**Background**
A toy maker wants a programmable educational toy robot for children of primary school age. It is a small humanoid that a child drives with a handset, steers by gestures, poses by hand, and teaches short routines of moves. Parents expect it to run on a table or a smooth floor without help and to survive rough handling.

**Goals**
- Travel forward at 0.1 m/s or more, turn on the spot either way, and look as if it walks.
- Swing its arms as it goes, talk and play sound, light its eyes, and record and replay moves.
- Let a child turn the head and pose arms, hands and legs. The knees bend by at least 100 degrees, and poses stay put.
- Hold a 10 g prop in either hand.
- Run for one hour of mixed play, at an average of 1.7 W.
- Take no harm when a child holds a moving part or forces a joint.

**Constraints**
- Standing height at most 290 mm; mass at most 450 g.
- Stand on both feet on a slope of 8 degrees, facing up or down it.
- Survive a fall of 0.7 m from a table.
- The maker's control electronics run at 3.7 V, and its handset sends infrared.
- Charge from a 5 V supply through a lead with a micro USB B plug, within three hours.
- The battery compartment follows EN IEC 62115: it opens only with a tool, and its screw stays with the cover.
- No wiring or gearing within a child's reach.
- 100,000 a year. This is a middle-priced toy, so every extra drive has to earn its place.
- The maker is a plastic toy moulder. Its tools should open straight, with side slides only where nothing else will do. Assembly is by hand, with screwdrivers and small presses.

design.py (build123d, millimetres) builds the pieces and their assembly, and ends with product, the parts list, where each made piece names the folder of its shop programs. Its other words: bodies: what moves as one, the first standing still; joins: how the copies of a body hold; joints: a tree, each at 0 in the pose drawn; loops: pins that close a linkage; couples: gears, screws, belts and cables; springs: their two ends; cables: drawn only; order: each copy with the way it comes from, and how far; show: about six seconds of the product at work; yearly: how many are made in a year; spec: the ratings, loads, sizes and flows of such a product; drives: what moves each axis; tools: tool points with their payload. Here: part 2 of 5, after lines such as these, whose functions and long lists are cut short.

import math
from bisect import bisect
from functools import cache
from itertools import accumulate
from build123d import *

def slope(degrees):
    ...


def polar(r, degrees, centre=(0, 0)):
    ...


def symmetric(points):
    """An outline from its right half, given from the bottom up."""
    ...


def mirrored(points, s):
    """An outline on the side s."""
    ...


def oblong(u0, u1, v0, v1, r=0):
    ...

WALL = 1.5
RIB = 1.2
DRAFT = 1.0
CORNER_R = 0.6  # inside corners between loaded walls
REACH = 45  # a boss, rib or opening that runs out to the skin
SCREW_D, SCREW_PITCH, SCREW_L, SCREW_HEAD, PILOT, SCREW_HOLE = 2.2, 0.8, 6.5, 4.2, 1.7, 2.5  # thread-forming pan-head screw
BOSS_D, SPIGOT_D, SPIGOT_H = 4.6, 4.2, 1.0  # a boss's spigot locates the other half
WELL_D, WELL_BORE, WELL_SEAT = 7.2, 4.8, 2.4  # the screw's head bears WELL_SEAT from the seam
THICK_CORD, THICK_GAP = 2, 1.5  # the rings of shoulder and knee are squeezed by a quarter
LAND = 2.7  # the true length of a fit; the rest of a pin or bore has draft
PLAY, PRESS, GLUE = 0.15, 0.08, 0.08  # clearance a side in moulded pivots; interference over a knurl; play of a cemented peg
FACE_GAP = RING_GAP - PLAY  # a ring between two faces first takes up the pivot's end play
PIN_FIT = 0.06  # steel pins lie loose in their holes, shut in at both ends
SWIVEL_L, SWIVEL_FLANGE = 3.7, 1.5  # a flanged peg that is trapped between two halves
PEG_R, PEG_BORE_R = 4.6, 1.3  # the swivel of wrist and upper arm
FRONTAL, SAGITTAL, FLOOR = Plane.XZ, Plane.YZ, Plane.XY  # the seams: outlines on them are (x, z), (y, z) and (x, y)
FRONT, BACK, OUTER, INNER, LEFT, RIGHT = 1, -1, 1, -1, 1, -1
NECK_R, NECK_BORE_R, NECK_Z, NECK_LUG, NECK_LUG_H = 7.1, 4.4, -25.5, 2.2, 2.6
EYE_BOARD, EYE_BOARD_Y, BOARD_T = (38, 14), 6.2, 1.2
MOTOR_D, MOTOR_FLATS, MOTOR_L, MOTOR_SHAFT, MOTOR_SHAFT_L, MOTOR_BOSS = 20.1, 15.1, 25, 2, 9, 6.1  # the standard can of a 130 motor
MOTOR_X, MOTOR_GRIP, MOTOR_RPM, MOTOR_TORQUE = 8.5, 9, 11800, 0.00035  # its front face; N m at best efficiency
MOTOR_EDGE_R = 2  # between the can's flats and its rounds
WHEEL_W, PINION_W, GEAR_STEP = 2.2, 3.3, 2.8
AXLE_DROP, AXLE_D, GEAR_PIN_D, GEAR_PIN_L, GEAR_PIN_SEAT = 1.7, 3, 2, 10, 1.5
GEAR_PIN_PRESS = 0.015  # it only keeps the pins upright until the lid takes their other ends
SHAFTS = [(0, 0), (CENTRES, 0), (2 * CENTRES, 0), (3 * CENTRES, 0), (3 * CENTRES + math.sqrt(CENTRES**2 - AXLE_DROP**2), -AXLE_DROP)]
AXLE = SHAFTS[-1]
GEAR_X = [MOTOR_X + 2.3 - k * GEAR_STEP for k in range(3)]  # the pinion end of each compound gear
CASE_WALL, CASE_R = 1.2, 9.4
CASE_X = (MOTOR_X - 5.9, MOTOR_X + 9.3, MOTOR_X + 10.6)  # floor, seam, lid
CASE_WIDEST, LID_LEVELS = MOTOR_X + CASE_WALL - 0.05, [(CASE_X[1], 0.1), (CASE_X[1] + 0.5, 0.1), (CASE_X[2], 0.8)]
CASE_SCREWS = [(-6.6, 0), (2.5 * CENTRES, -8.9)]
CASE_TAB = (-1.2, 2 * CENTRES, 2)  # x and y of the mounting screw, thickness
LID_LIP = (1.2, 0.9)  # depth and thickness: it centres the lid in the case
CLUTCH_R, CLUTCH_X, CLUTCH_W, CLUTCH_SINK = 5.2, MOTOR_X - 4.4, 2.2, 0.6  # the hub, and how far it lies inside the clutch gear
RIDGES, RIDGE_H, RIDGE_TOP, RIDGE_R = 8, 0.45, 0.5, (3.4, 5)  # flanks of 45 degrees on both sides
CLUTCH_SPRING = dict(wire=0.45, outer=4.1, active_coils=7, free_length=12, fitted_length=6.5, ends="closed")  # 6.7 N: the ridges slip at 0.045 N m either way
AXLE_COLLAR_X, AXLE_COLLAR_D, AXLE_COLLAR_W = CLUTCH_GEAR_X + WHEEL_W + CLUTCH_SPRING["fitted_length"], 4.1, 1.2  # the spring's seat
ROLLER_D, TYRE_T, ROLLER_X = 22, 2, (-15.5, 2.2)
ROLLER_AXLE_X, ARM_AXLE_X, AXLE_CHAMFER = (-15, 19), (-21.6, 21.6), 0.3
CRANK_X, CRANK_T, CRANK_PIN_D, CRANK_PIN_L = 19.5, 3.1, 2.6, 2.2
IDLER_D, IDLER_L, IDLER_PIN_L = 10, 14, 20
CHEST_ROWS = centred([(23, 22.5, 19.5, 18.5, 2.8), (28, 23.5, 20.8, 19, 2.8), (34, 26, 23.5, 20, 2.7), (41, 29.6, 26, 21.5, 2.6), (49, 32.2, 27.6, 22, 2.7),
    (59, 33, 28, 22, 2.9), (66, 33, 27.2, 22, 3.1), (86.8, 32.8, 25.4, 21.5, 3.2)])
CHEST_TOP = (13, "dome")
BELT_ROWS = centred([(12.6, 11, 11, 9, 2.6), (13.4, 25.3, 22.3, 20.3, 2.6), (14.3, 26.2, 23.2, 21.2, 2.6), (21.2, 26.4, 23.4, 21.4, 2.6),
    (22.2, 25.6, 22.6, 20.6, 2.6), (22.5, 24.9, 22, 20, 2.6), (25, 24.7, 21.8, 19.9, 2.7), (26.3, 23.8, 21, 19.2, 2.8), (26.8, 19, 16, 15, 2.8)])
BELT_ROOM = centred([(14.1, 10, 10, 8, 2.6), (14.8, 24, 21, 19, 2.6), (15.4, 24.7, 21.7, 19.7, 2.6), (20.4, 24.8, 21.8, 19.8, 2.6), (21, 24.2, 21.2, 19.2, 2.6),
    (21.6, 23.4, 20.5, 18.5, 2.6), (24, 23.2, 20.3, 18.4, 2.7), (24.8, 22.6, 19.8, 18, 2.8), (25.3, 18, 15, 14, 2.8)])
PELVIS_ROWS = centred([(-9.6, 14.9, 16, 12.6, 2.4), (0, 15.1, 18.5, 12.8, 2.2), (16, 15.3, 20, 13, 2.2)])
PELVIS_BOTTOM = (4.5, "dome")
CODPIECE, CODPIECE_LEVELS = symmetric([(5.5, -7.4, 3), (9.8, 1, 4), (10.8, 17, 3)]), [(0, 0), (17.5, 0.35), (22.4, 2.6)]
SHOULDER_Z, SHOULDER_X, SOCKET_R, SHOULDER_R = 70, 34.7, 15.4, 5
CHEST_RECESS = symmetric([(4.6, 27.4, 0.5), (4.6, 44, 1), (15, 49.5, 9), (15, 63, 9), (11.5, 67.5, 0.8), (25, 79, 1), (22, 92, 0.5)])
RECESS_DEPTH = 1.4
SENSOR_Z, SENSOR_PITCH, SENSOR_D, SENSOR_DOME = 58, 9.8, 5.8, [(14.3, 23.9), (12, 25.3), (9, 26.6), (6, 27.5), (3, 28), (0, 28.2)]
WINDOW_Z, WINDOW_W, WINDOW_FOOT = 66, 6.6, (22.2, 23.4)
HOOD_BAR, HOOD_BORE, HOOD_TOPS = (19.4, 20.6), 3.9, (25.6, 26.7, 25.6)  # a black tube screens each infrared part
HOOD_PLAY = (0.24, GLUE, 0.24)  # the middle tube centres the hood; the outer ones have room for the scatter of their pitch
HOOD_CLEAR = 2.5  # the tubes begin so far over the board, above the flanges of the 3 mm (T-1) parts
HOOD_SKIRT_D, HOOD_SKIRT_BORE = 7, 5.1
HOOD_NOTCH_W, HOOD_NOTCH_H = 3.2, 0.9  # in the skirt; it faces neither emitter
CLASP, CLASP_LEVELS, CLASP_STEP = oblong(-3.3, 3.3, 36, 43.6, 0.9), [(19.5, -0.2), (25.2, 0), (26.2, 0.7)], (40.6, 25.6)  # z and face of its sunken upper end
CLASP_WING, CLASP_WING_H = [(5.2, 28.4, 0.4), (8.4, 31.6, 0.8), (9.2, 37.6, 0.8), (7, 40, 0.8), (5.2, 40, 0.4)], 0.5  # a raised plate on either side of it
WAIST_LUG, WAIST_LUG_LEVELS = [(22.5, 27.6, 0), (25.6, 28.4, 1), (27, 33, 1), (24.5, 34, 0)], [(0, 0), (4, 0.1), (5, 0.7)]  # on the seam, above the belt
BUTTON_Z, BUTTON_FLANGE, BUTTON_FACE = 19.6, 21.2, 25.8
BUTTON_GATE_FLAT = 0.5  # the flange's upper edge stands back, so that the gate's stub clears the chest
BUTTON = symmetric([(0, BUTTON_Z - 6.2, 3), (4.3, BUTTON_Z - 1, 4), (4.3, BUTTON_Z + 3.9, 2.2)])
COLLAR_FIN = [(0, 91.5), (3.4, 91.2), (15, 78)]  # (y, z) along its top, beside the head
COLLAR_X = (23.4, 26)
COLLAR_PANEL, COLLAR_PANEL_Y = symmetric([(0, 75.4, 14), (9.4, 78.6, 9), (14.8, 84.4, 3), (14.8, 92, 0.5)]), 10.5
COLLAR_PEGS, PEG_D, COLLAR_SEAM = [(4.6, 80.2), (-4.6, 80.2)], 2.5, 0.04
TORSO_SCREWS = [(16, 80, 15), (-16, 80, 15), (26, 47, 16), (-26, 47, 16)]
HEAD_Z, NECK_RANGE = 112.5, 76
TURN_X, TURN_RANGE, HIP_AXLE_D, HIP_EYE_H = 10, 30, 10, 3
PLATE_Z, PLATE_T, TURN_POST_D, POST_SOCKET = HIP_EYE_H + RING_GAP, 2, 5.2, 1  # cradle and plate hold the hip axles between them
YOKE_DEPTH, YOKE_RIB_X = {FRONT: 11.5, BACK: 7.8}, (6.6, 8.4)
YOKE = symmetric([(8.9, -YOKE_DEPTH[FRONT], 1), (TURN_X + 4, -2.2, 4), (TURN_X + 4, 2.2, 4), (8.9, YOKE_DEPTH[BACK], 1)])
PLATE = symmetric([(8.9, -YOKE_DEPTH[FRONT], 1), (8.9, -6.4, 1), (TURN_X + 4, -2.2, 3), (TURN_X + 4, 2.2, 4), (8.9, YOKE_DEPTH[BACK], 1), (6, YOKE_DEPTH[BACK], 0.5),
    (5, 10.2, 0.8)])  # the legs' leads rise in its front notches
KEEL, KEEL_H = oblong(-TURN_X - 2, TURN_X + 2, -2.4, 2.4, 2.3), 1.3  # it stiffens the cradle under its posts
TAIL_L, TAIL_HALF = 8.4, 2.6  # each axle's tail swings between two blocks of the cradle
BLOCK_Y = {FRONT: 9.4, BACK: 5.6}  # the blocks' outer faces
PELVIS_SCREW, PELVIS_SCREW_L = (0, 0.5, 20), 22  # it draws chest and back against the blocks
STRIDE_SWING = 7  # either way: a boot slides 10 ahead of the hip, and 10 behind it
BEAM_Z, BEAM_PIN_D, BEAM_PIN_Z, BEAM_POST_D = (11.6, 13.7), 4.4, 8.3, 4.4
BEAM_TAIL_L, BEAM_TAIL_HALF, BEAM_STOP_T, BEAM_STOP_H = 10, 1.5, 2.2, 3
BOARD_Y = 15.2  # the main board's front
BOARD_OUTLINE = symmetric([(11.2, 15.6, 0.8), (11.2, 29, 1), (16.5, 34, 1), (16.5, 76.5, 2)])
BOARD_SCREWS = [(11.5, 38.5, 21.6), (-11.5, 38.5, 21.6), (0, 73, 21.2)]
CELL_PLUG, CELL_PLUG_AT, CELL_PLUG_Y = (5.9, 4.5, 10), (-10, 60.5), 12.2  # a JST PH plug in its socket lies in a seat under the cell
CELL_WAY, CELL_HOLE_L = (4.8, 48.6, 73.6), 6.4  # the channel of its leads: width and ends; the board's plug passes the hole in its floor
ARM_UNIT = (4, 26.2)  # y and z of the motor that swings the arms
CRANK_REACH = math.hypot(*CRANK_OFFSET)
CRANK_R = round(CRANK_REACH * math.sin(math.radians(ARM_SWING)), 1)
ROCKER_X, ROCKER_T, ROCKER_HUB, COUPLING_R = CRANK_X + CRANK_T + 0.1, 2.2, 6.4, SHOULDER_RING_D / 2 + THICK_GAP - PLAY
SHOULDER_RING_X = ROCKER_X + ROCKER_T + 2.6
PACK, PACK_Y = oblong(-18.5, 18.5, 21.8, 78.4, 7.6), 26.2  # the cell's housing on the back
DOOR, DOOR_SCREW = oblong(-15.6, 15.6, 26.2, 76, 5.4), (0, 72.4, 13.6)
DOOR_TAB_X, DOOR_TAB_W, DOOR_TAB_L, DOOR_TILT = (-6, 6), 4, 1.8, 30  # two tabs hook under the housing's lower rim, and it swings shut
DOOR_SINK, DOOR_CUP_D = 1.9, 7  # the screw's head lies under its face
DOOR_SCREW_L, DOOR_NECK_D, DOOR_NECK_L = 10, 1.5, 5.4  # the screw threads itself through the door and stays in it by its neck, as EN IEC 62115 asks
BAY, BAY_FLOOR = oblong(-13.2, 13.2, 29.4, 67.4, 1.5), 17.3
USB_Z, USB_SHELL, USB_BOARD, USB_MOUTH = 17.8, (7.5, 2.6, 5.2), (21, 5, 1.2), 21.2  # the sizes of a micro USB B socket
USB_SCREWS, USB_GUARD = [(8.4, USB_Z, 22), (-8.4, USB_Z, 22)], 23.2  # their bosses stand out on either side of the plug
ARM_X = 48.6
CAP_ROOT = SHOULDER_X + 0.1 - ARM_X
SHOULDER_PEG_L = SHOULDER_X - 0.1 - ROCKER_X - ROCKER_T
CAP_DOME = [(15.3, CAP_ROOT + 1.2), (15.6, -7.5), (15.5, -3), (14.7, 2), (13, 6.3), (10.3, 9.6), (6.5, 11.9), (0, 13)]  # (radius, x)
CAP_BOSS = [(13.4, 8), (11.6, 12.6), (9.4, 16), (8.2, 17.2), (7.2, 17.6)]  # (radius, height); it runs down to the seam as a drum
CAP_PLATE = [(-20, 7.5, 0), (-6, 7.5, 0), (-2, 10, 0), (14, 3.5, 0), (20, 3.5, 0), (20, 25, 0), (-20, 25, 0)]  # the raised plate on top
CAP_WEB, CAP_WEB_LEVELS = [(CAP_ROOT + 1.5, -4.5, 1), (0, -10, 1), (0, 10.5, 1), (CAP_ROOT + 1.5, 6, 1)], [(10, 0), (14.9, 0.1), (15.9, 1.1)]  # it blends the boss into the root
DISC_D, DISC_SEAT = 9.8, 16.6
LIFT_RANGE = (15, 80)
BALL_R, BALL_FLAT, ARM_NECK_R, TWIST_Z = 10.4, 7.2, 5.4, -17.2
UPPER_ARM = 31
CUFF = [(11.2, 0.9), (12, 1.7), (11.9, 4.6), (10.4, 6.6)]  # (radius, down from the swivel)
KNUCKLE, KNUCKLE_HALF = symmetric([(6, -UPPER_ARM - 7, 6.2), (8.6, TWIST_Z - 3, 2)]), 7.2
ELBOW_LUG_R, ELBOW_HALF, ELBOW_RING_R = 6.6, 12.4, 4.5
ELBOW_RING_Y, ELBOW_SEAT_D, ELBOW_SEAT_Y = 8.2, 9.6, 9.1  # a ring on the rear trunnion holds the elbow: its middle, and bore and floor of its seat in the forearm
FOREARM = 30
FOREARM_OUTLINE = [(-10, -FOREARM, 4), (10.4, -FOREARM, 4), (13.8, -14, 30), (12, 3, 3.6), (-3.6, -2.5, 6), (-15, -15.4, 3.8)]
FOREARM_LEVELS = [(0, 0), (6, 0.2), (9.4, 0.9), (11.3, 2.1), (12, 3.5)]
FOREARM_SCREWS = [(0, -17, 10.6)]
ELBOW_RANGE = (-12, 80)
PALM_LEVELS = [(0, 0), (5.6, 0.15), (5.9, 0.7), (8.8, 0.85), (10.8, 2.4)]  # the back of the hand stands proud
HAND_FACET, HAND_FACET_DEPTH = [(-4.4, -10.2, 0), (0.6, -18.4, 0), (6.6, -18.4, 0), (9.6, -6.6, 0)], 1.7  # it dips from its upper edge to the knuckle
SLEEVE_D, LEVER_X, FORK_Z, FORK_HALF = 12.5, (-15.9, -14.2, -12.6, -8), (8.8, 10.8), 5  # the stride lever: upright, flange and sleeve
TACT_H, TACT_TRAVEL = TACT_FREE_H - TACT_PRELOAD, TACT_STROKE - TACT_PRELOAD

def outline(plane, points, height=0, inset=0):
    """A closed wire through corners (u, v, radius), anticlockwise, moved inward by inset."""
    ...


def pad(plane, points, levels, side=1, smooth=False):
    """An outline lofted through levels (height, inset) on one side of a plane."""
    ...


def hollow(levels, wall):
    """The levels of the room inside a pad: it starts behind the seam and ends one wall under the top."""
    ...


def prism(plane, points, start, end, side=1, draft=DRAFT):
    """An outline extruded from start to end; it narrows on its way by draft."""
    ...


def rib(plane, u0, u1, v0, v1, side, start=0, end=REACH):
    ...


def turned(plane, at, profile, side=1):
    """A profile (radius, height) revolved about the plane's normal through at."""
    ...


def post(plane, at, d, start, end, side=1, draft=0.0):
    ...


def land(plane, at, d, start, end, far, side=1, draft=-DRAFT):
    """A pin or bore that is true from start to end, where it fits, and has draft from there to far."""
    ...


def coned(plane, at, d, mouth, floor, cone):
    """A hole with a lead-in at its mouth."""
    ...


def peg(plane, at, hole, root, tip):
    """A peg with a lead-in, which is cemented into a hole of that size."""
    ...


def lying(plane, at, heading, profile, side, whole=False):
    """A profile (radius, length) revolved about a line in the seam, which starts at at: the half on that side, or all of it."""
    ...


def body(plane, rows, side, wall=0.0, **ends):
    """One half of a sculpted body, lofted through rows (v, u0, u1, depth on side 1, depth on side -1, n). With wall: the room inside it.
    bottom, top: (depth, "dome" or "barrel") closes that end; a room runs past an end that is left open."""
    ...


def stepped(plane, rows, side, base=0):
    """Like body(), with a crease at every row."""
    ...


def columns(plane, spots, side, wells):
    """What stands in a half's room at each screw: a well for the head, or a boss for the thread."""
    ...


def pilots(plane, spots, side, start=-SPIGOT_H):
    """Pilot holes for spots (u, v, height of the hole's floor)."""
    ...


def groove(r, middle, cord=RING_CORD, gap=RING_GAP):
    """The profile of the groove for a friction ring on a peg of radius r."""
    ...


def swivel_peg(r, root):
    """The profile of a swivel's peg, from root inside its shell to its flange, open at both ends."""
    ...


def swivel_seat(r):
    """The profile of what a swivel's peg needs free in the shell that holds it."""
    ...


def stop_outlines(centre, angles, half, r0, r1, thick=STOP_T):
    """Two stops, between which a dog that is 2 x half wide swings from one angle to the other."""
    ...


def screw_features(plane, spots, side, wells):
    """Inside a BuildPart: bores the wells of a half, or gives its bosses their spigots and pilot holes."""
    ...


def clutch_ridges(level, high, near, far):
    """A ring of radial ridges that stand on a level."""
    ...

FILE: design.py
def make_clutch_hub():
    with BuildPart() as hub:
        with BuildSketch():
            Circle(CLUTCH_R)
            Circle((AXLE_D - PRESS) / 2, mode=Mode.SUBTRACT)
        extrude(amount=CLUTCH_W)
        chamfer(hub.edges().group_by(Axis.Z)[-1].sort_by(SortBy.RADIUS)[0], 0.2)
        add(clutch_ridges(CLUTCH_W, RIDGE_H, *RIDGE_R))
    return hub.part


def coil(spring):
    """The room that a coil spring takes, as fitted."""
    with BuildPart() as tube:
        with BuildSketch():
            Circle(spring["outer"] / 2)
            Circle(spring["outer"] / 2 - spring["wire"], mode=Mode.SUBTRACT)
        extrude(amount=spring["fitted_length"])
    return tube.part


def make_clutch_spring():
    return coil(CLUTCH_SPRING)


def case_outline():
    """Round the motor at one end and round the clutch gear at the other, with an ear for the second screw."""
    nose, tail, low, ear = -CASE_R - 0.3, AXLE[0] + CASE_R, -CASE_R - AXLE_DROP, CASE_SCREWS[1][0]
    return [(nose, -CASE_R, 9.2), (ear - 6, -CASE_R, 2), (ear - 3, low, 2), (tail, low, 9), (tail, CASE_R, 9), (nose, CASE_R, 9.2)]


def motor_face(grow=0.0):
    with BuildSketch() as can:
        Circle(MOTOR_D / 2 + grow)
        Rectangle(2 * MOTOR_D, MOTOR_FLATS + 2 * grow, mode=Mode.INTERSECT)
        fillet(can.vertices(), MOTOR_EDGE_R + grow)
    return can.sketch


def motor_room():
    """The sleeve centres the can and keys it by its flats; a rib of the sole or the back keeps it in."""
    seat = MOTOR_X - 0.9
    levels = [(MOTOR_X, -0.05), (seat, -PRESS / 2), (seat - LAND, -PRESS / 2), (MOTOR_X - MOTOR_GRIP - 1, 0.07)]
    room = Solid.make_loft([SAGITTAL.offset(x) * motor_face(grow).face().outer_wire() for x, grow in levels], True)
    return room.fillet(CORNER_R, room.faces().sort_by(Axis.X)[-1].edges())


def case_tub(wall=0.0):
    """The tub of the gears, which steps up over the motor; with wall, the room in it."""
    floor, seam, _ = CASE_X
    step = MOTOR_D / 2 - 0.1 + wall
    with BuildPart() as tub:
        levels = [(seam + 1, wall - 0.09), (floor + wall, wall + 0.1)] if wall else [(seam, 0.1), (CASE_WIDEST, 0), (floor, 0.09)]
        add(pad(SAGITTAL, case_outline(), levels))
        add(prism(SAGITTAL, oblong(-20, step, -20, 20), 0, MOTOR_X + wall, 1, 0.6), mode=Mode.SUBTRACT)
    return tub.part


def make_gear_case():
    floor, seam, _ = CASE_X
    tab_x, tab_y, tab_t = CASE_TAB
    with BuildPart() as room:
        add(case_tub(CASE_WALL))
        floors = room.faces().filter_by(Axis.X).sort_by(Axis.X)[:2]
        step = room.faces().sort_by_distance((MOTOR_X - 2, MOTOR_D / 2 + CASE_WALL, 0))[0]
        brink = step.edges().sort_by(Axis.X)[-1]
        fillet((floors.edges() + step.edges()).filter_by(lambda edge: edge != brink), CORNER_R)
        first, *standing = (post(SAGITTAL, at, 4.4, x - 0.1, 0, 1, -1) for at, x in zip(SHAFTS[1:4], GEAR_X))  # the pins' bosses
        add(standing, mode=Mode.SUBTRACT)
        fillet(room.edges(Select.NEW), CORNER_R)
        add(first, mode=Mode.SUBTRACT)
        add([post(SAGITTAL, at, 4, seam, 0, 1, -0.9) for at in CASE_SCREWS], mode=Mode.SUBTRACT)
        add(post(SAGITTAL, AXLE, 6, CLUTCH_X - 0.1, 0, 1, -DRAFT), mode=Mode.SUBTRACT)
    with BuildPart() as case:
        add(case_tub())
        add(pad(SAGITTAL, oblong(-MOTOR_D / 2 - CASE_WALL + 0.05, MOTOR_D / 2 + CASE_WALL, -CASE_R + 0.3, CASE_R - 0.3, 6.9),
            [(CASE_WIDEST, 0), (MOTOR_X - MOTOR_GRIP, 0.13)]))  # the motor's sleeve
        add(prism(SAGITTAL, oblong(tab_y - 3.4, tab_y + 3.4, -tab_t / 2 - 0.04, tab_t / 2 + 0.04), floor + 0.5, tab_x - 3, 1, 0.6))
        add(room.part, mode=Mode.SUBTRACT)
        add(motor_room(), mode=Mode.SUBTRACT)
        with BuildSketch(Plane.XY):
            with Locations((tab_x - 3, tab_y)):
                SlotCenterToCenter(6, SCREW_HOLE)
        extrude(amount=tab_t, both=True, mode=Mode.SUBTRACT)
        add([post(SAGITTAL, (0, 0), MOTOR_BOSS + 0.1, MOTOR_X - 1, MOTOR_X + 3), post(SAGITTAL, AXLE, AXLE_D + 0.12, floor - 1, MOTOR_X)], mode=Mode.SUBTRACT)
        add([coned(SAGITTAL, at, GEAR_PIN_D - GEAR_PIN_PRESS, x - 0.1, x - GEAR_PIN_SEAT, 0.15) for at, x in zip(SHAFTS[1:4], GEAR_X)], mode=Mode.SUBTRACT)  # the pins are pressed in
        add(pilots(SAGITTAL, [(*at, -x - CASE_WALL) for at, x in zip(CASE_SCREWS, (MOTOR_X, floor))], -1, -seam), mode=Mode.SUBTRACT)
    return case.part


def make_gear_lid():
    _, seam, top = CASE_X
    deep, thick = LID_LIP
    pin_ends = [x - GEAR_PIN_SEAT + GEAR_PIN_L + 0.1 for x in GEAR_X]
    faces = [x + PINION_W + WHEEL_W + 0.2 for x in GEAR_X]
    bearing = AXLE_COLLAR_X + AXLE_COLLAR_W + 0.2
    with BuildPart() as lip:
        add(pad(SAGITTAL, case_outline(), [(seam + 0.1, CASE_WALL), (seam - deep + 0.4, CASE_WALL + 0.02), (seam - deep, CASE_WALL + 0.35)]))
        add(pad(SAGITTAL, case_outline(), [(seam + 1, CASE_WALL + thick), (seam - deep - 1, CASE_WALL + thick)]), mode=Mode.SUBTRACT)
        add([post(SAGITTAL, at, 7.6, 0, top) for at in CASE_SCREWS], mode=Mode.SUBTRACT)
    with BuildPart() as lid:
        add([pad(SAGITTAL, case_outline(), LID_LEVELS), post(SAGITTAL, CASE_SCREWS[1], 4.7, seam, top), lip.part])
        add([post(SAGITTAL, at, 3.9, face, seam + 0.1, 1, -0.6) for at, face in zip(SHAFTS[1:4], faces)])  # they steady the pins and keep the gears down
        add(post(SAGITTAL, AXLE, 5.6, bearing, seam + 0.1))
        add(post(SAGITTAL, SHAFTS[1], 4, top - 0.1, pin_ends[0] + 1, 1, DRAFT))
        add([coned(SAGITTAL, at, GEAR_PIN_D + PIN_FIT, face, end, 0.4) for at, face, end in zip(SHAFTS[1:], faces, pin_ends)], mode=Mode.SUBTRACT)  # blind: the pins can't creep out
        add([coned(SAGITTAL, AXLE, AXLE_D + 0.12, bearing, top + 1, 0.3), *(post(SAGITTAL, at, SCREW_HOLE, 0, top + 1) for at in CASE_SCREWS)], mode=Mode.SUBTRACT)
    return lid.part


def axle(span):
    """Knurled where clutch hub, roller and cranks are pressed on; the clutch spring bears on its collar."""
    with BuildPart() as shaft:
        with BuildSketch(Plane.XY.offset(span[0])):
            Circle(AXLE_D / 2)
        extrude(amount=span[1] - span[0])
        chamfer(shaft.edges().filter_by(GeomType.CIRCLE), AXLE_CHAMFER)
        with BuildSketch(Plane.XY.offset(AXLE_COLLAR_X)):
            Circle(AXLE_COLLAR_D / 2)
        extrude(amount=AXLE_COLLAR_W)
    return shaft.part


def make_roller_axle():
    return axle(ROLLER_AXLE_X)


def make_arm_axle():
    return axle(ARM_AXLE_X)


def cored_roller(d, length, bore):
    """A rim and a hub, joined by a web in the middle."""
    r, hub, half, web = d / 2, bore / 2 + 1.1, length / 2, 0.7
    lean = half * slope(0.7)
    with BuildPart() as roller:
        with BuildSketch(Plane.XZ) as profile:
            Polygon((bore / 2 + lean, -half), (r - lean, -half), (r, 0), (r - lean, half), (bore / 2 + lean, half), (bore / 2, LAND), (bore / 2, -LAND), align=None)
            for way in (1, -1):
                core = [(hub + lean, way * web), (r - 1.2 - 2 * lean, way * web), (r - 1.2 - lean, way * half), (hub, way * half)]
                Polygon(*core[::way], align=None, mode=Mode.SUBTRACT)
            fillet(profile.vertices().filter_by(lambda corner: math.isclose(abs(corner.Y), web)), CORNER_R)
        revolve(axis=Axis.Z)
    return roller.part


def make_roller():
    return cored_roller(ROLLER_D - 2 * TYRE_T, ROLLER_X[1] - ROLLER_X[0], AXLE_D - PRESS)


def make_idler():
    return cored_roller(IDLER_D, IDLER_L, GEAR_PIN_D + 0.15)


def make_tyre():
    with BuildPart() as tyre:
        with BuildSketch():
            Circle(ROLLER_D / 2)
            Circle(ROLLER_D / 2 - TYRE_T - 0.3, mode=Mode.SUBTRACT)  # stretched onto the roller
        extrude(amount=(ROLLER_X[1] - ROLLER_X[0]) / 2 - 0.5, both=True)
        chamfer(tyre.edges().filter_by(GeomType.CIRCLE).group_by(SortBy.RADIUS)[-1], 0.5)
    return tyre.part


def make_crank():
    with BuildPart() as crank:
        with BuildSketch():
            Circle(CRANK_R + CRANK_PIN_D / 2 + 0.5)
        extrude(amount=CRANK_T - 0.2)
        with BuildSketch(Plane.XY.offset(CRANK_T - 0.2)):
            with Locations((CRANK_R, 0)):
                Circle(CRANK_PIN_D / 2)
        extrude(amount=CRANK_PIN_L)
        chamfer(crank.faces().sort_by(Axis.Z)[-1].edges(), 0.3)
        with BuildSketch():
            Circle((AXLE_D - PRESS) / 2)
        extrude(amount=ARM_AXLE_X[1] - CRANK_X, mode=Mode.SUBTRACT)
    return crank.part


def make_motor():
    top = Align.CENTER, Align.CENTER, Align.MAX
    with BuildPart() as motor:
        extrude(motor_face(), 5 - MOTOR_L)
        fillet(motor.faces().sort_by(Axis.Z)[-1].edges(), 0.9)
        extrude(Pos(0, 0, 5 - MOTOR_L) * motor_face(-0.5), -5)  # end cap
        Cylinder(MOTOR_BOSS / 2, 3.2)
        Cylinder(MOTOR_SHAFT / 2 + 0.02, 5.2, mode=Mode.SUBTRACT)
        with Locations((0, 0, -MOTOR_L)):
            Cylinder(MOTOR_BOSS / 2, 1.5, align=top)  # rear bearing
            with GridLocations(0.66 * MOTOR_D, 1, 2, 1):
                Box(0.4, 2, 3, align=top)  # terminals
    return motor.part


def make_motor_shaft():
    with BuildPart() as shaft:
        with BuildSketch(Plane.XY.offset(-2.5)):
            Circle(MOTOR_SHAFT / 2)
        extrude(amount=MOTOR_SHAFT_L + 2.5)
        chamfer(shaft.edges().group_by(Axis.Z)[-1], 0.2)
    return shaft.part


# ---- Torso
@cache
def chest_body(side, wall=0.0):
    return body(FRONTAL, CHEST_ROWS, side, wall, top=CHEST_TOP)


def chest_recess(wall=0.0):
    """The sunken panel that runs from the collar round the sensors to the belt."""
    with BuildPart() as recess:
        add(pad(FRONTAL, CHEST_RECESS, [(9 - wall, -wall), (32, -wall - 0.4)]))
        add(chest_body(FRONT, wall).moved(Pos(0, RECESS_DEPTH, 0)), mode=Mode.SUBTRACT)
    return recess.part


def pelvis_body(side, wall=0.0):
    return body(FRONTAL, PELVIS_ROWS, side, wall, bottom=PELVIS_BOTTOM)


def torso_body(side, wall=0.0):
    """Chest, belt, pelvis and shoulder sockets as one half; with wall, the room in it."""
    r, x = SOCKET_R - wall, SHOULDER_X - wall
    socket = [(0, 12), (r - 3, 12), (r - 0.4, 22), (r, x - 2), (r - 1.2, x - 0.9), (0, x + 0.1)]
    with BuildPart() as half:
        add(chest_body(side, wall))
        if side == FRONT:
            add(chest_recess(wall), mode=Mode.SUBTRACT)
        belt = [tuple(a + (b - a) * wall / WALL for a, b in zip(outer, inner)) for outer, inner in zip(BELT_ROWS, BELT_ROOM)]
        add(stepped(FRONTAL, belt, side, -bool(wall)))
        add(pelvis_body(side, wall))
        add([lying(FRONTAL, (0, SHOULDER_Z), heading, socket, side, bool(wall)) for heading in (0, 180)])
        if side == FRONT:
            add(pad(FRONTAL, CODPIECE, hollow(CODPIECE_LEVELS, wall) if wall else CODPIECE_LEVELS))
        else:
            levels = [(13, 0), (PACK_Y - 1.2, 0.4), (PACK_Y, 1.2)]
            add(pad(FRONTAL, PACK, hollow(levels, wall) if wall else levels, BACK))
    return half.part


def hip_slots(side):
    """The slots in which the hip axles turn."""
    half, turn = SLEEVE_D / 2 + 0.3, math.radians(TURN_RANGE)
    reach = [(x, half if side == FRONT else half / math.cos(turn) + (x - TURN_X) * math.tan(turn)) for x in (TURN_X + 0.5, TURN_X + 7.5)]
    corner, low, high = 0.5 if side == FRONT else 2, -half, BEAM_Z[0] + 0.1
    slot = lambda depth: [(side, low - (depth + 1) * slope(DRAFT), 0), (-side * depth, low, 4), (-side * depth, high, corner),
        (side, high + (depth + 1) * slope(DRAFT), 0)][::-side]
    return [Solid.make_loft([outline(SAGITTAL, slot(depth), s * x) for x, depth in reach], True) for s in (1, -1)]


def torso_openings(side):
    """Bearings of neck and shoulders, and the hip slots."""
    seats = [lying(FRONTAL, (s * (SHOULDER_X + 0.1), SHOULDER_Z), 90 + 90 * s, swivel_seat(SHOULDER_R), side, True) for s in (1, -1)]
    return [lying(FRONTAL, (0, HEAD_Z + NECK_Z), -90, swivel_seat(NECK_R), side, True), *seats, *hip_slots(side)]


def torso_half(side, features, ornaments):
    """What chest and back share: shell, bearing plates, the notched ribs that trap pelvis cradle and plate, and the screws."""
    neck_z = HEAD_Z + NECK_Z - SWIVEL_L + PLAY
    plates = [rib(FRONTAL, -10.5, 10.5, neck_z + 0.05, 95, side, 0, 16)]
    plates += [rib(FRONTAL, s * (SHOULDER_X - SWIVEL_L + 0.3), s * 40, SHOULDER_Z - 7.5, SHOULDER_Z + 7.5, side, 0, 16) for s in (1, -1)]
    plates += [rib(FRONTAL, *(s * x for x in YOKE_RIB_X), -12, PLATE_Z + PLATE_T + (3 if side == FRONT else 1.6), side, YOKE_DEPTH[side] - 2.4) for s in (1, -1)]
    plates.append(post(FRONTAL, PELVIS_SCREW[:2], BOSS_D if side == FRONT else WELL_D, BLOCK_Y[side], REACH, side, -DRAFT))
    with BuildPart() as room:
        add(torso_body(side, WALL))
        add(plates + columns(FRONTAL, TORSO_SCREWS, side, side == BACK), mode=Mode.SUBTRACT)
        add(features, mode=Mode.SUBTRACT)
    with BuildPart() as half:
        add([torso_body(side), *ornaments, *(pad(FRONTAL, mirrored(WAIST_LUG, s), WAIST_LUG_LEVELS, side) for s in (1, -1))])
        add(room.part, mode=Mode.SUBTRACT)
        add(torso_openings(side), mode=Mode.SUBTRACT)
        wide = YOKE_RIB_X[1] + 0.3
        add([pad(FRONTAL, oblong(-wide, wide, z, z + PLATE_T), [(4, -0.14), (YOKE_DEPTH[side] + 0.1, -0.06)], side) for z in (PLATE_Z, -HIP_EYE_H - PLATE_T)],
            mode=Mode.SUBTRACT)
        screw_features(FRONTAL, TORSO_SCREWS, side, side == BACK)
    return half.part


def sensor_spots():
    return [(k * SENSOR_PITCH, SENSOR_Z) for k in (-1, 0, 1)]


def window_outline():
    return oblong(-WINDOW_W / 2, WINDOW_W / 2, WINDOW_Z - WINDOW_W / 2, WINDOW_Z + WINDOW_W / 2, 0.6)


def button_pocket():
    return pad(FRONTAL, BUTTON, [(BUTTON_FLANGE - 7, -1.5), (BUTTON_FLANGE + 0.01, -1.3)])


def make_chest():
    bosses = [post(FRONTAL, at[:2], BOSS_D, BOARD_Y, REACH, FRONT, -DRAFT) for at in BOARD_SCREWS + COLLAR_PEGS]
    sensor_dome = turned(FRONTAL, (0, SENSOR_Z), [(0, 20), (SENSOR_DOME[0][0] + 0.4, 20), *SENSOR_DOME])
    buckle = pad(FRONTAL, BUTTON, [(BUTTON_FLANGE - 6, -2.8), (BUTTON_FACE - 1.6, -2.4), (BUTTON_FACE - 0.8, -1.6)])
    with BuildPart() as clasp:
        add(pad(FRONTAL, CLASP, CLASP_LEVELS))
        add(prism(FRONTAL, oblong(-5, 5, CLASP_STEP[0], 46), CLASP_STEP[1], 28, FRONT, -20), mode=Mode.SUBTRACT)
    with BuildPart() as wings:
        add([prism(FRONTAL, mirrored(CLASP_WING, s), 19.6, 28, FRONT, 0) for s in (1, -1)])
        add(chest_body(FRONT).moved(Pos(0, -CLASP_WING_H, 0)), mode=Mode.INTERSECT)
    with BuildPart() as chest:
        add(torso_half(FRONT, bosses, [sensor_dome, clasp.part, *wings.solids(), buckle]))
        add([pad(FRONTAL, BUTTON, [(BUTTON_FLANGE - 2, -0.2), (30, -0.3)]), button_pocket()], mode=Mode.SUBTRACT)
        add([post(FRONTAL, at, SENSOR_D, 20, 30) for at in sensor_spots()] + [prism(FRONTAL, window_outline(), 20, 30, FRONT, 0)], mode=Mode.SUBTRACT)
        add(turned(FRONTAL, (0, SENSOR_Z - 0.9), [(0, 26.9), (3.2, 26.9), (5.4, 28.6), (0, 28.6)]), mode=Mode.SUBTRACT)  # the dish round the middle opening
        add(prism(FRONTAL, oblong(-SENSOR_PITCH, SENSOR_PITCH, SENSOR_Z - 0.5, SENSOR_Z + 0.5), 26.3, 30, FRONT, 0), mode=Mode.SUBTRACT)
        add(pilots(FRONTAL, BOARD_SCREWS, FRONT, BOARD_Y) + pilots(FRONTAL, [PELVIS_SCREW], FRONT, BLOCK_Y[FRONT]), mode=Mode.SUBTRACT)
        add([post(FRONTAL, at, PEG_D, BOARD_Y - 1, 30) for at in COLLAR_PEGS], mode=Mode.SUBTRACT)
    return chest.part


def collar_skin(height):
    """The floor of the chest's recess, raised by height."""
    return chest_body(FRONT).moved(Pos(0, RECESS_DEPTH - 0.7 * height, 0.8 * height))


def make_collar_panel():
    with BuildPart() as panel:
        add(prism(FRONTAL, COLLAR_PANEL, COLLAR_PANEL_Y, 30))
        add(collar_skin(COLLAR_SEAM), mode=Mode.SUBTRACT)
        add([peg(FRONTAL, at, PEG_D, 29, BOARD_Y + 0.3) for at in COLLAR_PEGS])
        add(collar_skin(1.3), mode=Mode.INTERSECT)
    return panel.part


def arm_unit():
    return Pos(0, *ARM_UNIT) * Rot(90, 0, 0)


def cell_bay(wall=0.0):
    bay = pad(FRONTAL, BAY, [(BAY_FLOOR - wall, -wall), (PACK_Y + 1, -wall - 0.2)], BACK)
    return bay.fillet(CORNER_R + wall, bay.faces().sort_by(Axis.Y)[0].edges())


def door_recess(wall=0.0):
    return pad(FRONTAL, DOOR, [(PACK_Y - WALL - wall, -wall - 0.1), (PACK_Y + 1, -wall - 0.15)], BACK)

def bay_pockets(wall=0.0):
    """For the door's cup, and the seat of the cell's plug with the channel of its leads."""
    (x, z), (wide, _, long), (way_w, start, end) = CELL_PLUG_AT, CELL_PLUG, CELL_WAY
    seat = pad(FRONTAL, oblong(x - wide / 2, x + wide / 2, z - long / 2, z + long / 2, 0.3), [(CELL_PLUG_Y - wall, -wall - 0.15), (BAY_FLOOR + 0.5, -wall - 0.23)], BACK)
    channel = pad(FRONTAL, oblong(x - way_w / 2, x + way_w / 2, start, end, 0.8), [(CELL_PLUG_Y - wall, -wall), (PACK_Y - WALL + 0.05, -wall - 0.18)], BACK)
    return [seat, channel, post(FRONTAL, DOOR_SCREW[:2], DOOR_CUP_D + 0.2 + 2 * wall, PACK_Y - WALL - DOOR_SINK - wall, PACK_Y - WALL + 0.05, BACK, -DRAFT)]


def tab_windows(low, high):
    """Where the door's tabs pass the ledge, from one height to the other."""
    half = DOOR_TAB_W / 2 + 0.2
    return [prism(FRONTAL, oblong(x - half, x + half, low, high), PACK_Y - WALL - RIB - 0.6, PACK_Y - WALL + 0.1, BACK, 0) for x in DOOR_TAB_X]


def arm_unit_room():
    return arm_unit() * pad(SAGITTAL, case_outline(), [(CASE_X[0] - 0.1, -0.05), (LID_LEVELS[1][0], -0.05), (CASE_X[2] + 0.1, LID_LEVELS[2][1] - 0.05)])


def make_back():
    y, z = ARM_UNIT
    tab = (CASE_TAB[0], z + CASE_TAB[1], y + CASE_TAB[2] / 2 + 8)
    stop_x, neck_z = NECK_R + SWIVEL_FLANGE + 0.6, HEAD_Z + NECK_Z - SWIVEL_L
    features = [cell_bay(WALL), door_recess(RIB), *bay_pockets(RIB), post(FRONTAL, tab[:2], BOSS_D, y + CASE_TAB[2] / 2, REACH, BACK, -DRAFT)]
    features.append(post(FRONTAL, DOOR_SCREW[:2], BOSS_D, DOOR_SCREW[2] - 1, REACH, BACK, -0.6))
    features += [rib(FRONTAL, 0.4, 22, high, high + RIB, BACK, y + 5) for high in (z + 13, z + 31)]  # the gear unit's cradle
    features += [rib(FRONTAL, MOTOR_X - MOTOR_L - 1.9 - RIB, MOTOR_X - MOTOR_L - 1.9, z - 2, z + 3, BACK, y - 2)]  # behind the motor
    features += [rib(FRONTAL, s * stop_x, s * (stop_x + 1.6), neck_z - NECK_LUG_H - 0.2, 95, BACK, 0, 20) for s in (1, -1)]  # the neck's stops
    features += [post(FRONTAL, at[:2], BOSS_D, USB_MOUTH - USB_SHELL[2], REACH, BACK, -DRAFT) for at in USB_SCREWS]
    features.append(rib(FRONTAL, -5.5, -1, BEAM_Z[1] + 0.2, BEAM_Z[1] + 0.1 + RIB, BACK, 0, 22))  # keeps the stride beam on its post
    guards = [turned(FRONTAL, at[:2], [(0, 19), (BOSS_D / 2 + 0.2, 19), (BOSS_D / 2 + 0.1, USB_GUARD - 0.6), (BOSS_D / 2 - 0.5, USB_GUARD), (0, USB_GUARD)], BACK)
        for at in USB_SCREWS]
    (plug_x, _), (way_w, way_start, _), thread = CELL_PLUG_AT, CELL_WAY, PACK_Y - DOOR_SINK - DOOR_NECK_L + 0.1
    seat, bore = BLOCK_Y[BACK] + WALL, WELL_BORE / 2
    fins = [Solid.make_loft([outline(FRONTAL, oblong(*sorted(s * x for x in COLLAR_X), 74, top, 0.8), -depth, depth * slope(DRAFT))
        for depth, top in COLLAR_FIN], True) for s in (1, -1)]
    with BuildPart() as back:
        add(torso_half(BACK, features, fins + guards))
        add([cell_bay(), door_recess(), *bay_pockets(), *tab_windows(DOOR[0][1] - DOOR_TAB_L - 0.2, BAY[0][1] + 0.5)], mode=Mode.SUBTRACT)
        add(arm_unit_room(), mode=Mode.SUBTRACT)
        add(pilots(FRONTAL, [tab], BACK, y + CASE_TAB[2] / 2) + pilots(FRONTAL, USB_SCREWS, BACK, USB_MOUTH - USB_SHELL[2]), mode=Mode.SUBTRACT)
        add(turned(FRONTAL, PELVIS_SCREW[:2], [(0, 0), (SCREW_HOLE / 2, 0), (SCREW_HOLE / 2, seat), (bore, seat), (bore + 0.2, 18), (0, 18)], BACK), mode=Mode.SUBTRACT)
        add([*pilots(FRONTAL, [(*DOOR_SCREW[:2], -DOOR_SCREW[2])], FRONT, -thread), post(FRONTAL, DOOR_SCREW[:2], SCREW_HOLE, thread, PACK_Y, BACK, -0.6)], mode=Mode.SUBTRACT)
        add(prism(FRONTAL, oblong(plug_x - way_w / 2, plug_x + way_w / 2, way_start, way_start + CELL_HOLE_L, 0.8), CELL_PLUG_Y + 0.01, CELL_PLUG_Y - RIB - 0.5, BACK, 0),
            mode=Mode.SUBTRACT)
        add(pad(FRONTAL, oblong(-USB_SHELL[0] / 2, USB_SHELL[0] / 2, USB_Z - USB_SHELL[1] / 2, USB_Z + USB_SHELL[1] / 2, 0.8), [(17, -0.1), (24, -0.1)], BACK),
            mode=Mode.SUBTRACT)
    return back.part


def make_cell_door():
    inside, seat, at, low = PACK_Y - WALL, PACK_Y - DOOR_SINK, DOOR_SCREW[:2], DOOR[0][1]
    with BuildPart() as door:
        with BuildSketch(FRONTAL.offset(-inside)):
            add(Face(outline(Plane.XY, DOOR)))
        extrude(amount=-WALL)
        with BuildSketch(FRONTAL.offset(-inside)):
            with Locations(*((x, low) for x in DOOR_TAB_X)):
                RectangleRounded(DOOR_TAB_W, 2 * DOOR_TAB_L, 0.6)
        extrude(amount=RIB)
        add(post(FRONTAL, at, DOOR_CUP_D, inside + 0.1, seat - WALL, BACK, 2))
        add([post(FRONTAL, at, WELL_BORE - 0.2, seat, PACK_Y + 1, BACK, -2), post(FRONTAL, at, PILOT + 0.1, 0, PACK_Y, BACK)], mode=Mode.SUBTRACT)
    return door.part


def make_sensor_window():
    """The cap over the handset's receiver."""
    back, front = WINDOW_FOOT
    with BuildPart() as window:
        with BuildSketch(FRONTAL.offset(back)):
            with Locations((0, WINDOW_Z)):
                RectangleRounded(WINDOW_W + 2.4, WINDOW_W, 0.6)
        extrude(amount=front - back)
        add(pad(FRONTAL, window_outline(), [(front - 0.1, 0.03), (26.4, 0.08), (26.8, 0.5)]))
        add(pad(FRONTAL, window_outline(), [(back - 1, 1.2), (25.6, 1.3)]), mode=Mode.SUBTRACT)
    return window.part


def make_sensor_hood():
    """Three open tubes, which let no light across. the emitters' begin above their flanges."""
    (back, front), foot, room = HOOD_BAR, BOARD_Y + HOOD_CLEAR, HOOD_SKIRT_BORE / 2
    with BuildPart() as hood:
        with BuildSketch(FRONTAL.offset(back)):
            with Locations((0, SENSOR_Z)):
                SlotCenterToCenter(2 * SENSOR_PITCH, HOOD_SKIRT_D + 0.2)
        extrude(amount=front - back)
        add(post(FRONTAL, (0, SENSOR_Z), HOOD_SKIRT_D, back, BOARD_Y, FRONT, 0.6))
        for at, top, play in zip(sensor_spots(), HOOD_TOPS, HOOD_PLAY):
            r, bore = (SENSOR_D - play) / 2, (HOOD_BORE + GLUE - play) / 2
            add(turned(FRONTAL, at, [(0, foot), (r + 0.05, foot), (r + 0.12, back), (r + 0.06, front), (r, top - LAND), (r, top), (0, top)]))
            add(turned(FRONTAL, at, [(0, foot - 1), (bore + 0.03, foot - 1), (bore - 0.08, back), (bore + 0.02, top + 1), (0, top + 1)]), mode=Mode.SUBTRACT)
        add(turned(FRONTAL, (0, SENSOR_Z), [(0, BOARD_Y), (room, BOARD_Y), (room - 0.03, foot), (0, foot + room / slope(30))]), mode=Mode.SUBTRACT)
        notch = oblong(-HOOD_NOTCH_W / 2, HOOD_NOTCH_W / 2, SENSOR_Z, SENSOR_Z + HOOD_SKIRT_D)
        add(prism(FRONTAL, notch, BOARD_Y, BOARD_Y + HOOD_NOTCH_H), mode=Mode.SUBTRACT)
    return hood.part


def make_power_button():
    with BuildPart() as button:
        add(pad(FRONTAL, BUTTON, [(BUTTON_FLANGE - 1, -1.1), (BUTTON_FLANGE, -1.1)]))
        split(bisect_by=FLOOR.offset(button.part.bounding_box().max.Z - BUTTON_GATE_FLAT), keep=Keep.BOTTOM)
        add(pad(FRONTAL, BUTTON, [(BUTTON_FLANGE - 0.1, 0), (BUTTON_FACE - 0.6, 0.08), (BUTTON_FACE, 0.8)]))
        add(pad(FRONTAL, BUTTON, [(BUTTON_FLANGE - 2, 1.1), (BUTTON_FACE - 1.3, 1.25)]), mode=Mode.SUBTRACT)
        add(post(FRONTAL, (0, BUTTON_Z), 2.2, BOARD_Y + TACT_H, BUTTON_FACE - 1, FRONT, -0.6))
    return button.part


def make_pelvis_cradle():
    """The hip axles turn on its posts, and their tails stop at its blocks."""
    r, top, floor = TURN_POST_D / 2, PLATE_Z + POST_SOCKET, -HIP_EYE_H - PLATE_T
    flank = [polar(along, 180 + TURN_RANGE, polar(TAIL_HALF, 270 + TURN_RANGE, (TURN_X, 0))) for along in (4.8, TAIL_L + 0.5)]
    blocks = [oblong(-5, 5, TAIL_HALF, BLOCK_Y[BACK], 0.5), symmetric([(5.2, -BLOCK_Y[FRONT], 0.8), (*flank[0], 0.3), (*flank[1], 0.3)])]
    with BuildPart() as cradle:
        add([prism(FLOOR, YOKE, -HIP_EYE_H, floor), prism(FLOOR, KEEL, floor, floor - KEEL_H, 1, 10)])
        add([prism(FLOOR, block, -HIP_EYE_H, PLATE_Z, 1, 0.6) for block in blocks])
        add(prism(FLOOR, oblong(-SCREW_HOLE / 2, SCREW_HOLE / 2, -12, 12), PELVIS_SCREW[1] - SCREW_HOLE / 2, PLATE_Z + 1, 1, -0.6), mode=Mode.SUBTRACT)  # for the long screw
        for x in (TURN_X, -TURN_X):
            add(turned(FLOOR, (x, 0), [(0, -HIP_EYE_H), (r + 0.03, -HIP_EYE_H), (r - 0.05, top - 0.3), (r - 0.35, top), (0, top)]))
            add(pilots(FLOOR, [(x, 0, SCREW_L + 0.8 - PLATE_Z - PLATE_T)], -1, -top), mode=Mode.SUBTRACT)
    return cradle.part


def make_pelvis_plate():
    """Holds the hip axles down, and carries the stride beam's post and stops."""
    top, r, end = PLATE_Z + PLATE_T, BEAM_POST_D / 2, BEAM_Z[1] - 0.2
    stops = stop_outlines((0, 0), (90 - STRIDE_SWING, 90 + STRIDE_SWING), BEAM_TAIL_HALF, BEAM_TAIL_L - 3.4, BEAM_TAIL_L, BEAM_STOP_T)
    with BuildPart() as plate:
        add(prism(FLOOR, PLATE, PLATE_Z, top))
        add([prism(FLOOR, stop, top - 0.1, top + BEAM_STOP_H, 1, 0.6) for stop in stops])
        add(turned(FLOOR, (0, 0), [(0, top - 0.1), (r + 0.05, top - 0.1), (r - 0.03, end - 0.4), (r - 0.4, end), (0, end)]))
        add(pilots(FLOOR, [(0, 0, end - WALL)], 1, PLATE_Z), mode=Mode.SUBTRACT)  # cores the post out
        for x in (TURN_X, -TURN_X):
            add(post(FLOOR, (x, 0), TURN_POST_D + 0.06, PLATE_Z - 1, PLATE_Z + POST_SOCKET), mode=Mode.SUBTRACT)
            add(post(FLOOR, (x, 0), SCREW_HOLE, PLATE_Z, top + 1), mode=Mode.SUBTRACT)
    return plate.part


def make_stride_beam():
    (under, top), foot, bore, r = BEAM_Z, PLATE_Z + PLATE_T, BEAM_POST_D / 2 + 0.08, BEAM_PIN_D / 2
    with BuildPart() as beam:
        with BuildSketch(FLOOR.offset(under)):
            SlotCenterToCenter(2 * TURN_X, BEAM_PIN_D + 1.2)
            Circle(bore + WALL + 0.1)
            with Locations((0, BEAM_TAIL_L / 2)):
                Rectangle(2 * BEAM_TAIL_HALF + 0.06, BEAM_TAIL_L)
        extrude(amount=top - under)
        add(post(FLOOR, (0, 0), 2 * (bore + WALL + 0.1), under, foot, 1, 0.6))
        add(prism(FLOOR, oblong(-BEAM_TAIL_HALF - 0.03, BEAM_TAIL_HALF + 0.03, 0, BEAM_TAIL_L), under, foot + 0.2, 1, 0.6))
        for x in (TURN_X, -TURN_X):
            add(turned(FLOOR, (x, 0), [(0, BEAM_PIN_Z), (r - 0.4, BEAM_PIN_Z), (r, BEAM_PIN_Z + 0.4), (r, under), (0, under)]))
            add(post(FLOOR, (x, 0), 1.8, top + 0.1, BEAM_PIN_Z + WALL, 1, DRAFT), mode=Mode.SUBTRACT)
        add(turned(FLOOR, (0, 0), [(0, foot), (bore + 0.4, foot), (bore + 0.06, foot + 0.4), (bore, under), (bore, top), (0, top)]), mode=Mode.SUBTRACT)
    return beam.part


def make_rocker():
    """A slotted lever about z: the crank's pin runs in its closed slot, and its hub grips the shoulder's friction ring."""
    near, far = CRANK_REACH - CRANK_R - 0.3, CRANK_REACH + CRANK_R + 0.3
    bore = COUPLING_R + PLAY
    with BuildPart() as rocker:
        with BuildSketch():
            Circle(bore + WALL)
            with Locations((far / 2, 0)):
                SlotCenterToCenter(far, CRANK_PIN_D + 4)
        extrude(amount=ROCKER_T)
        add(turned(FLOOR, (0, 0), [(bore, ROCKER_T - 0.1), (bore + WALL - 0.05, ROCKER_T - 0.1), (bore + WALL - 0.12, ROCKER_HUB), (bore + 0.5, ROCKER_HUB),
            (bore, ROCKER_HUB - 0.5)]))
        with BuildSketch():
            with Locations(((near + far) / 2, 0)):
                SlotCenterToCenter(far - near, CRANK_PIN_D + 0.2)
        extrude(amount=ROCKER_T, mode=Mode.SUBTRACT)
    return rocker.part


def make_main_board():
    with BuildPart() as board:
        with BuildSketch():
            add(Face(outline(Plane.XY, BOARD_OUTLINE)))
            with Locations(*(at[:2] for at in BOARD_SCREWS)):
                Circle(SCREW_HOLE / 2, mode=Mode.SUBTRACT)
        extrude(amount=BOARD_T)
    return board.part


# ---- Arm
def inset_profile(profile, wall):
    """A profile (radius, length) that closes toward its axis, one wall further in."""
    inner = []
    for k, (r, length) in enumerate(profile):
        (r0, l0), (r1, l1) = profile[max(k - 1, 0)], profile[min(k + 1, len(profile) - 1)]
        run = math.hypot(r1 - r0, l1 - l0)
        inner.append((r and r - wall * (l1 - l0) / run, length + wall * (r1 - r0) / run))
    return inner


def domed(plane, at, heading, start, profile, side, whole):
    """Like lying(), with a smooth curve through profile after the straight lines through start."""
    origin = plane.from_local_coords((*at, 0))
    along = plane.from_local_coords((*polar(1, heading, at), 0)) - origin
    across = plane.z_dir * -side if whole else (plane.z_dir * side).cross(along)
    lines, curve = ([origin + along * length + across * r for r, length in points] for points in ([profile[-1], *start, profile[0]], profile))
    wire = Wire([Edge.make_spline(curve), *(Edge.make_line(a, b) for a, b in zip(lines, lines[1:]))])
    return Solid.revolve(Face(wire), 360 if whole else 180, Axis(origin, along))


def cap_dome(side, wall=0.0):
    profile = inset_profile(CAP_DOME, wall)
    root = [(0, CAP_ROOT + wall - 0.3), (profile[0][0] - 0.6, CAP_ROOT + wall + 0.35)]
    profile[0] = (profile[0][0], profile[0][1] + max(wall, 0))
    return domed(FRONTAL, (0, 0), 0, root, profile, side, wall > 0)


def cap_boss(side, wall=0.0):
    profile = [(r - wall * 0.9, high - wall * 0.8) for r, high in CAP_BOSS]
    return turned(FRONTAL, (0, 0), [(0, -bool(wall)), (profile[0][0] + 0.25, -bool(wall)), *profile, (0, profile[-1][1])], side)


def cap_slot(side):
    """Where the arm's neck swings out, and the ball shows."""
    wide = ARM_NECK_R + 0.05
    low, high = (angle - 90 for angle in LIFT_RANGE)
    start, end = polar(wide, low - 90), polar(wide, high + 90)
    points = [(*start, 0), (*polar(24, low, start), 0), (*polar(30, (low + high) / 2), 0), (*polar(24, high, end), 0), (*end, 0)]
    return pad(FRONTAL, points, [(-1, -0.05), (5, 0.06), (BALL_FLAT + 0.3, 1.6)], side)


def shoulder_peg(side):
    """Flanged in the torso; beyond the flange it carries the ring that the rocker grips."""
    flange_end = SWIVEL_L + 1.3
    end, ring = SHOULDER_PEG_L, ARM_X + CAP_ROOT - SHOULDER_RING_X
    profile = [(PEG_BORE_R, -1), (SHOULDER_R, -1), (SHOULDER_R, SWIVEL_L), (SHOULDER_R + SWIVEL_FLANGE, SWIVEL_L + 0.1),
        (SHOULDER_R + SWIVEL_FLANGE, flange_end + 0.3), (COUPLING_R, flange_end + 0.5), *groove(COUPLING_R, ring, THICK_CORD, THICK_GAP), (COUPLING_R, end - 0.4),
        (COUPLING_R - 0.4, end), (PEG_BORE_R, end)]
    return lying(FRONTAL, (CAP_ROOT, 0), 180, profile, side)


def cap_half(side):
    shoulder = BALL_FLAT + (FACE_GAP if side == BACK else PLAY)
    with BuildPart() as plate:
        add(cap_dome(side, -0.7))
        add(prism(FRONTAL, CAP_PLATE, -1, 7.5, side, 0), mode=Mode.INTERSECT)
        add(prism(FRONTAL, oblong(-30, CAP_ROOT + 1.6, -30, 30), -2, 20, side), mode=Mode.SUBTRACT)
    with BuildPart() as room:
        add([cap_dome(side, WALL), cap_boss(side, WALL)])
        add(turned(FRONTAL, (0, 0), [(0, 0), (WELL_D / 2 - 0.1, 0), (WELL_D / 2, shoulder - LAND), (WELL_D / 2, shoulder), (5, shoulder), (5.15, 13.4),
            (7, 15.4), (7.15, 20), (0, 20)], side), mode=Mode.SUBTRACT)  # the arm's pivot
    with BuildPart() as half:
        add([cap_dome(side), cap_boss(side), plate.part, pad(FRONTAL, CAP_WEB, CAP_WEB_LEVELS, side), shoulder_peg(side)])
        with BuildPart(mode=Mode.SUBTRACT):
            add(cap_slot(side))
            add(post(FRONTAL, (0, 0), WELL_D + 2, -2, 10, side), mode=Mode.SUBTRACT)
        add(room.part, mode=Mode.SUBTRACT)
        screw_features(FRONTAL, [(0, 0, 7.5)], side, side == BACK)
        add(post(FRONTAL, (0, 0), DISC_D + 1.4, DISC_SEAT, 20, side), mode=Mode.SUBTRACT)
        if side == FRONT:
            add(land(FRONTAL, (0, 0), WELL_BORE + 1, DISC_SEAT + 0.1, DISC_SEAT - LAND, 8.8, side, DRAFT), mode=Mode.SUBTRACT)
    return half.part


def make_shoulder_disc():
    r, stem = DISC_D / 2, (WELL_BORE + 1 - GLUE) / 2
    with BuildPart() as disc:
        with BuildSketch(Plane.XZ):
            Polygon((stem - 1.1, -LAND), (stem - 0.3, -LAND), (stem, 0.3 - LAND), (stem, 0), (r, 0), (r, 1), (r - 0.2, 1.2), (r - 0.6, 1.2), (r - 0.8, 0.95),
                (r - 1.1, 1.3), (0, 1.5), (0, 0), (stem - 1.2, 0), align=None)
        revolve(axis=Axis.Z)
    return disc.part


def ball_body(wall=0.0):
    r, flat = BALL_R - wall, BALL_FLAT - wall
    with BuildPart() as ball:
        with BuildSketch(Plane.XY):
            with BuildLine():
                RadiusArc((r, 0), (math.sqrt(r * r - flat * flat), -flat), r)
                Polyline((math.sqrt(r * r - flat * flat), -flat), (0, -flat), (0, bool(wall)), *([(r, 1)] if wall else []), (r, 0))
            make_face()
        revolve(axis=Axis.Y)
    return ball.part


def neck_bore():
    bore = [(0, 7), (ARM_NECK_R - WALL, 7), (ARM_NECK_R - WALL, -TWIST_Z - 2), (PEG_BORE_R, -TWIST_Z - 1.4), (PEG_BORE_R, 23.4), (0, 24)]
    return lying(FRONTAL, (0, 0), -90, bore, FRONT, True)


def make_ball_half():
    """Two of these, face to face, make the arm's ball and its neck."""
    neck = [(0, 6), (ARM_NECK_R, 6), (ARM_NECK_R, -TWIST_Z - 0.12), *((r, length - TWIST_Z) for r, length in swivel_peg(PEG_R, 0)), (0, SWIVEL_L + 1.6 - TWIST_Z)]
    pin, socket = (5.6, 4.2), (-5.6, 4.2)
    with BuildPart() as room:
        add(ball_body(WALL))
        add([post(FRONTAL, (0, 0), WELL_D + 2.8, 0, 10, FRONT, -DRAFT), *(post(FRONTAL, at, 4.6, 0, 10, FRONT, -DRAFT) for at in (pin, socket))], mode=Mode.SUBTRACT)
    with BuildPart() as half:
        add([ball_body(), lying(FRONTAL, (0, 0), -90, neck, FRONT)])
        add([room.part, neck_bore()], mode=Mode.SUBTRACT)
        add([land(FRONTAL, (0, 0), WELL_D + 2 * PLAY, 10, BALL_FLAT - LAND, -1), post(FRONTAL, socket, 2, -1, LAND + 0.2)], mode=Mode.SUBTRACT)
        add(peg(FRONTAL, pin, 2, 0.5, -LAND))
    return half.part


def upper_arm_body(side, wall=0.0):
    cuff = [(0, wall * 1.2), *((r - wall, down + wall * (0.8 if k < 2 else -0.75)) for k, (r, down) in enumerate(CUFF[1:] if wall else CUFF, bool(wall))),
        (0, CUFF[-1][1] + 0.5 - wall)]
    levels = [(0, 0), (KNUCKLE_HALF - 0.6, 0.15), (KNUCKLE_HALF, 0.7)]
    with BuildPart() as half:
        add(lying(FRONTAL, (0, TWIST_Z), -90, cuff, side, bool(wall)))
        add(pad(FRONTAL, KNUCKLE, [(-1, wall), (KNUCKLE_HALF - wall, wall + 0.2)] if wall else levels, side))
    return half.part


def upper_arm_half(side):
    """The screw lies on the elbow's axis, inside the trunnions on which the forearm turns."""
    elbow = [(0, -UPPER_ARM, KNUCKLE_HALF)]
    r, end = WELL_D / 2, KNUCKLE_HALF + 3.2
    with BuildPart() as room:
        add(upper_arm_body(side, WALL))
        add([rib(FRONTAL, -7.4, 7.4, TWIST_Z - SWIVEL_L + 0.2, TWIST_Z + 1, side, 0, 14), *columns(FRONTAL, elbow, side, side == BACK)], mode=Mode.SUBTRACT)
    with BuildPart() as half:
        add(upper_arm_body(side))
        add(turned(FRONTAL, elbow[0][:2], [(0, KNUCKLE_HALF - 1), (r, KNUCKLE_HALF - 1), (r, end - 0.4), (r - 0.4, end), (0, end)], side))
        add(room.part, mode=Mode.SUBTRACT)
        add(lying(FRONTAL, (0, TWIST_Z), -90, swivel_seat(PEG_R), side, True), mode=Mode.SUBTRACT)
        screw_features(FRONTAL, [(0, -UPPER_ARM, KNUCKLE_HALF - 1.2)], side, side == BACK)
        if side == FRONT:
            add(post(FRONTAL, elbow[0][:2], WELL_BORE, KNUCKLE_HALF, end + 1), mode=Mode.SUBTRACT)
    return half.part


def make_upper_arm_front():
    return upper_arm_half(FRONT)


def make_upper_arm_back():
    return upper_arm_half(BACK)


def elbow_gap(side):
    """What the upper arm's knuckle sweeps between the forearm's lugs."""
    r, edge = 7.5, polar(7.8, 180 + ELBOW_RANGE[1])
    points = [(*polar(20, 90 + ELBOW_RANGE[1], edge), 0), (-0.3 * r, -r, r), (r + 0.2, -r, r), (r + 0.4, 12, 0), (-20, 12, 0)]
    return pad(FRONTAL, points, [(-1, -0.15), (KNUCKLE_HALF + PLAY, 0)], side)


def elbow_seat():
    """The bore that squeezes the elbow's friction ring onto the trunnion by a fifth, with a lead-in."""
    r, mouth = ELBOW_SEAT_D / 2, KNUCKLE_HALF + PLAY
    wall = [(r + (ELBOW_RING_Y - y) * slope(DRAFT), y) for y in (mouth + 0.4, ELBOW_SEAT_Y)]
    return turned(FRONTAL, (0, 0), [(0, mouth - 0.1), (r + 0.5, mouth - 0.1), *wall, (0, ELBOW_SEAT_Y)], BACK)


def forearm_openings(side):
    """For the upper arm and its trunnion, the wrist's peg, and behind for the friction ring."""
    openings = [elbow_gap(side), lying(FRONTAL, (0, -FOREARM - 0.1), 90, swivel_seat(PEG_R), side, True),
        land(FRONTAL, (0, 0), WELL_D + 2 * PLAY, ELBOW_HALF - 1.3, ELBOW_HALF - 1.3 - LAND, 0, side)]
    return openings + [elbow_seat()] * (side == BACK)


def forearm_half(side):
    lug, face = ELBOW_LUG_R, KNUCKLE_HALF + PLAY
    with BuildPart() as room:
        add(pad(FRONTAL, FOREARM_OUTLINE, hollow(FOREARM_LEVELS, WALL), side))
        add([rib(FRONTAL, -7.4, 7.4, -FOREARM - 1, -FOREARM + SWIVEL_L - 0.2, side, 0, 14), post(FRONTAL, (0, 0), 2 * lug + 0.8, face - 1, 14, side, -0.6),
            *columns(FRONTAL, FOREARM_SCREWS, side, side == BACK)], mode=Mode.SUBTRACT)
    with BuildPart() as half:
        add(pad(FRONTAL, FOREARM_OUTLINE, FOREARM_LEVELS, side))
        ring = [(ELBOW_RING_R + 0.6, ELBOW_HALF + 0.3), (ELBOW_RING_R, ELBOW_HALF - 0.15), (ELBOW_RING_R - 0.6, ELBOW_HALF + 0.35)]
        add(turned(FRONTAL, (0, 0), [(0, face - 0.5), (lug, face - 0.5), (lug - 0.1, ELBOW_HALF - 0.5), (lug - 0.8, ELBOW_HALF + 0.3), *ring, (0, ELBOW_HALF + 0.5)], side))
        add(room.part, mode=Mode.SUBTRACT)
        add(forearm_openings(side), mode=Mode.SUBTRACT)
        screw_features(FRONTAL, FOREARM_SCREWS, side, side == BACK)
    return half.part


def hand_facet(wall):
    """What the facet takes off the hand's front."""
    top, (first, _, low, last) = PALM_LEVELS[-1][0] - wall, HAND_FACET
    corner = lambda at, height: FRONTAL.from_local_coords((*at[:2], height))
    edge, dip = corner(last, top) - corner(first, top), corner(low, top - HAND_FACET_DEPTH) - corner(first, top)
    return split(pad(FRONTAL, HAND_FACET, [(top - 3, -wall), (top + 1, -wall - 0.2)]), Plane(corner(first, top), z_dir=dip.cross(edge)), mode=Mode.PRIVATE)
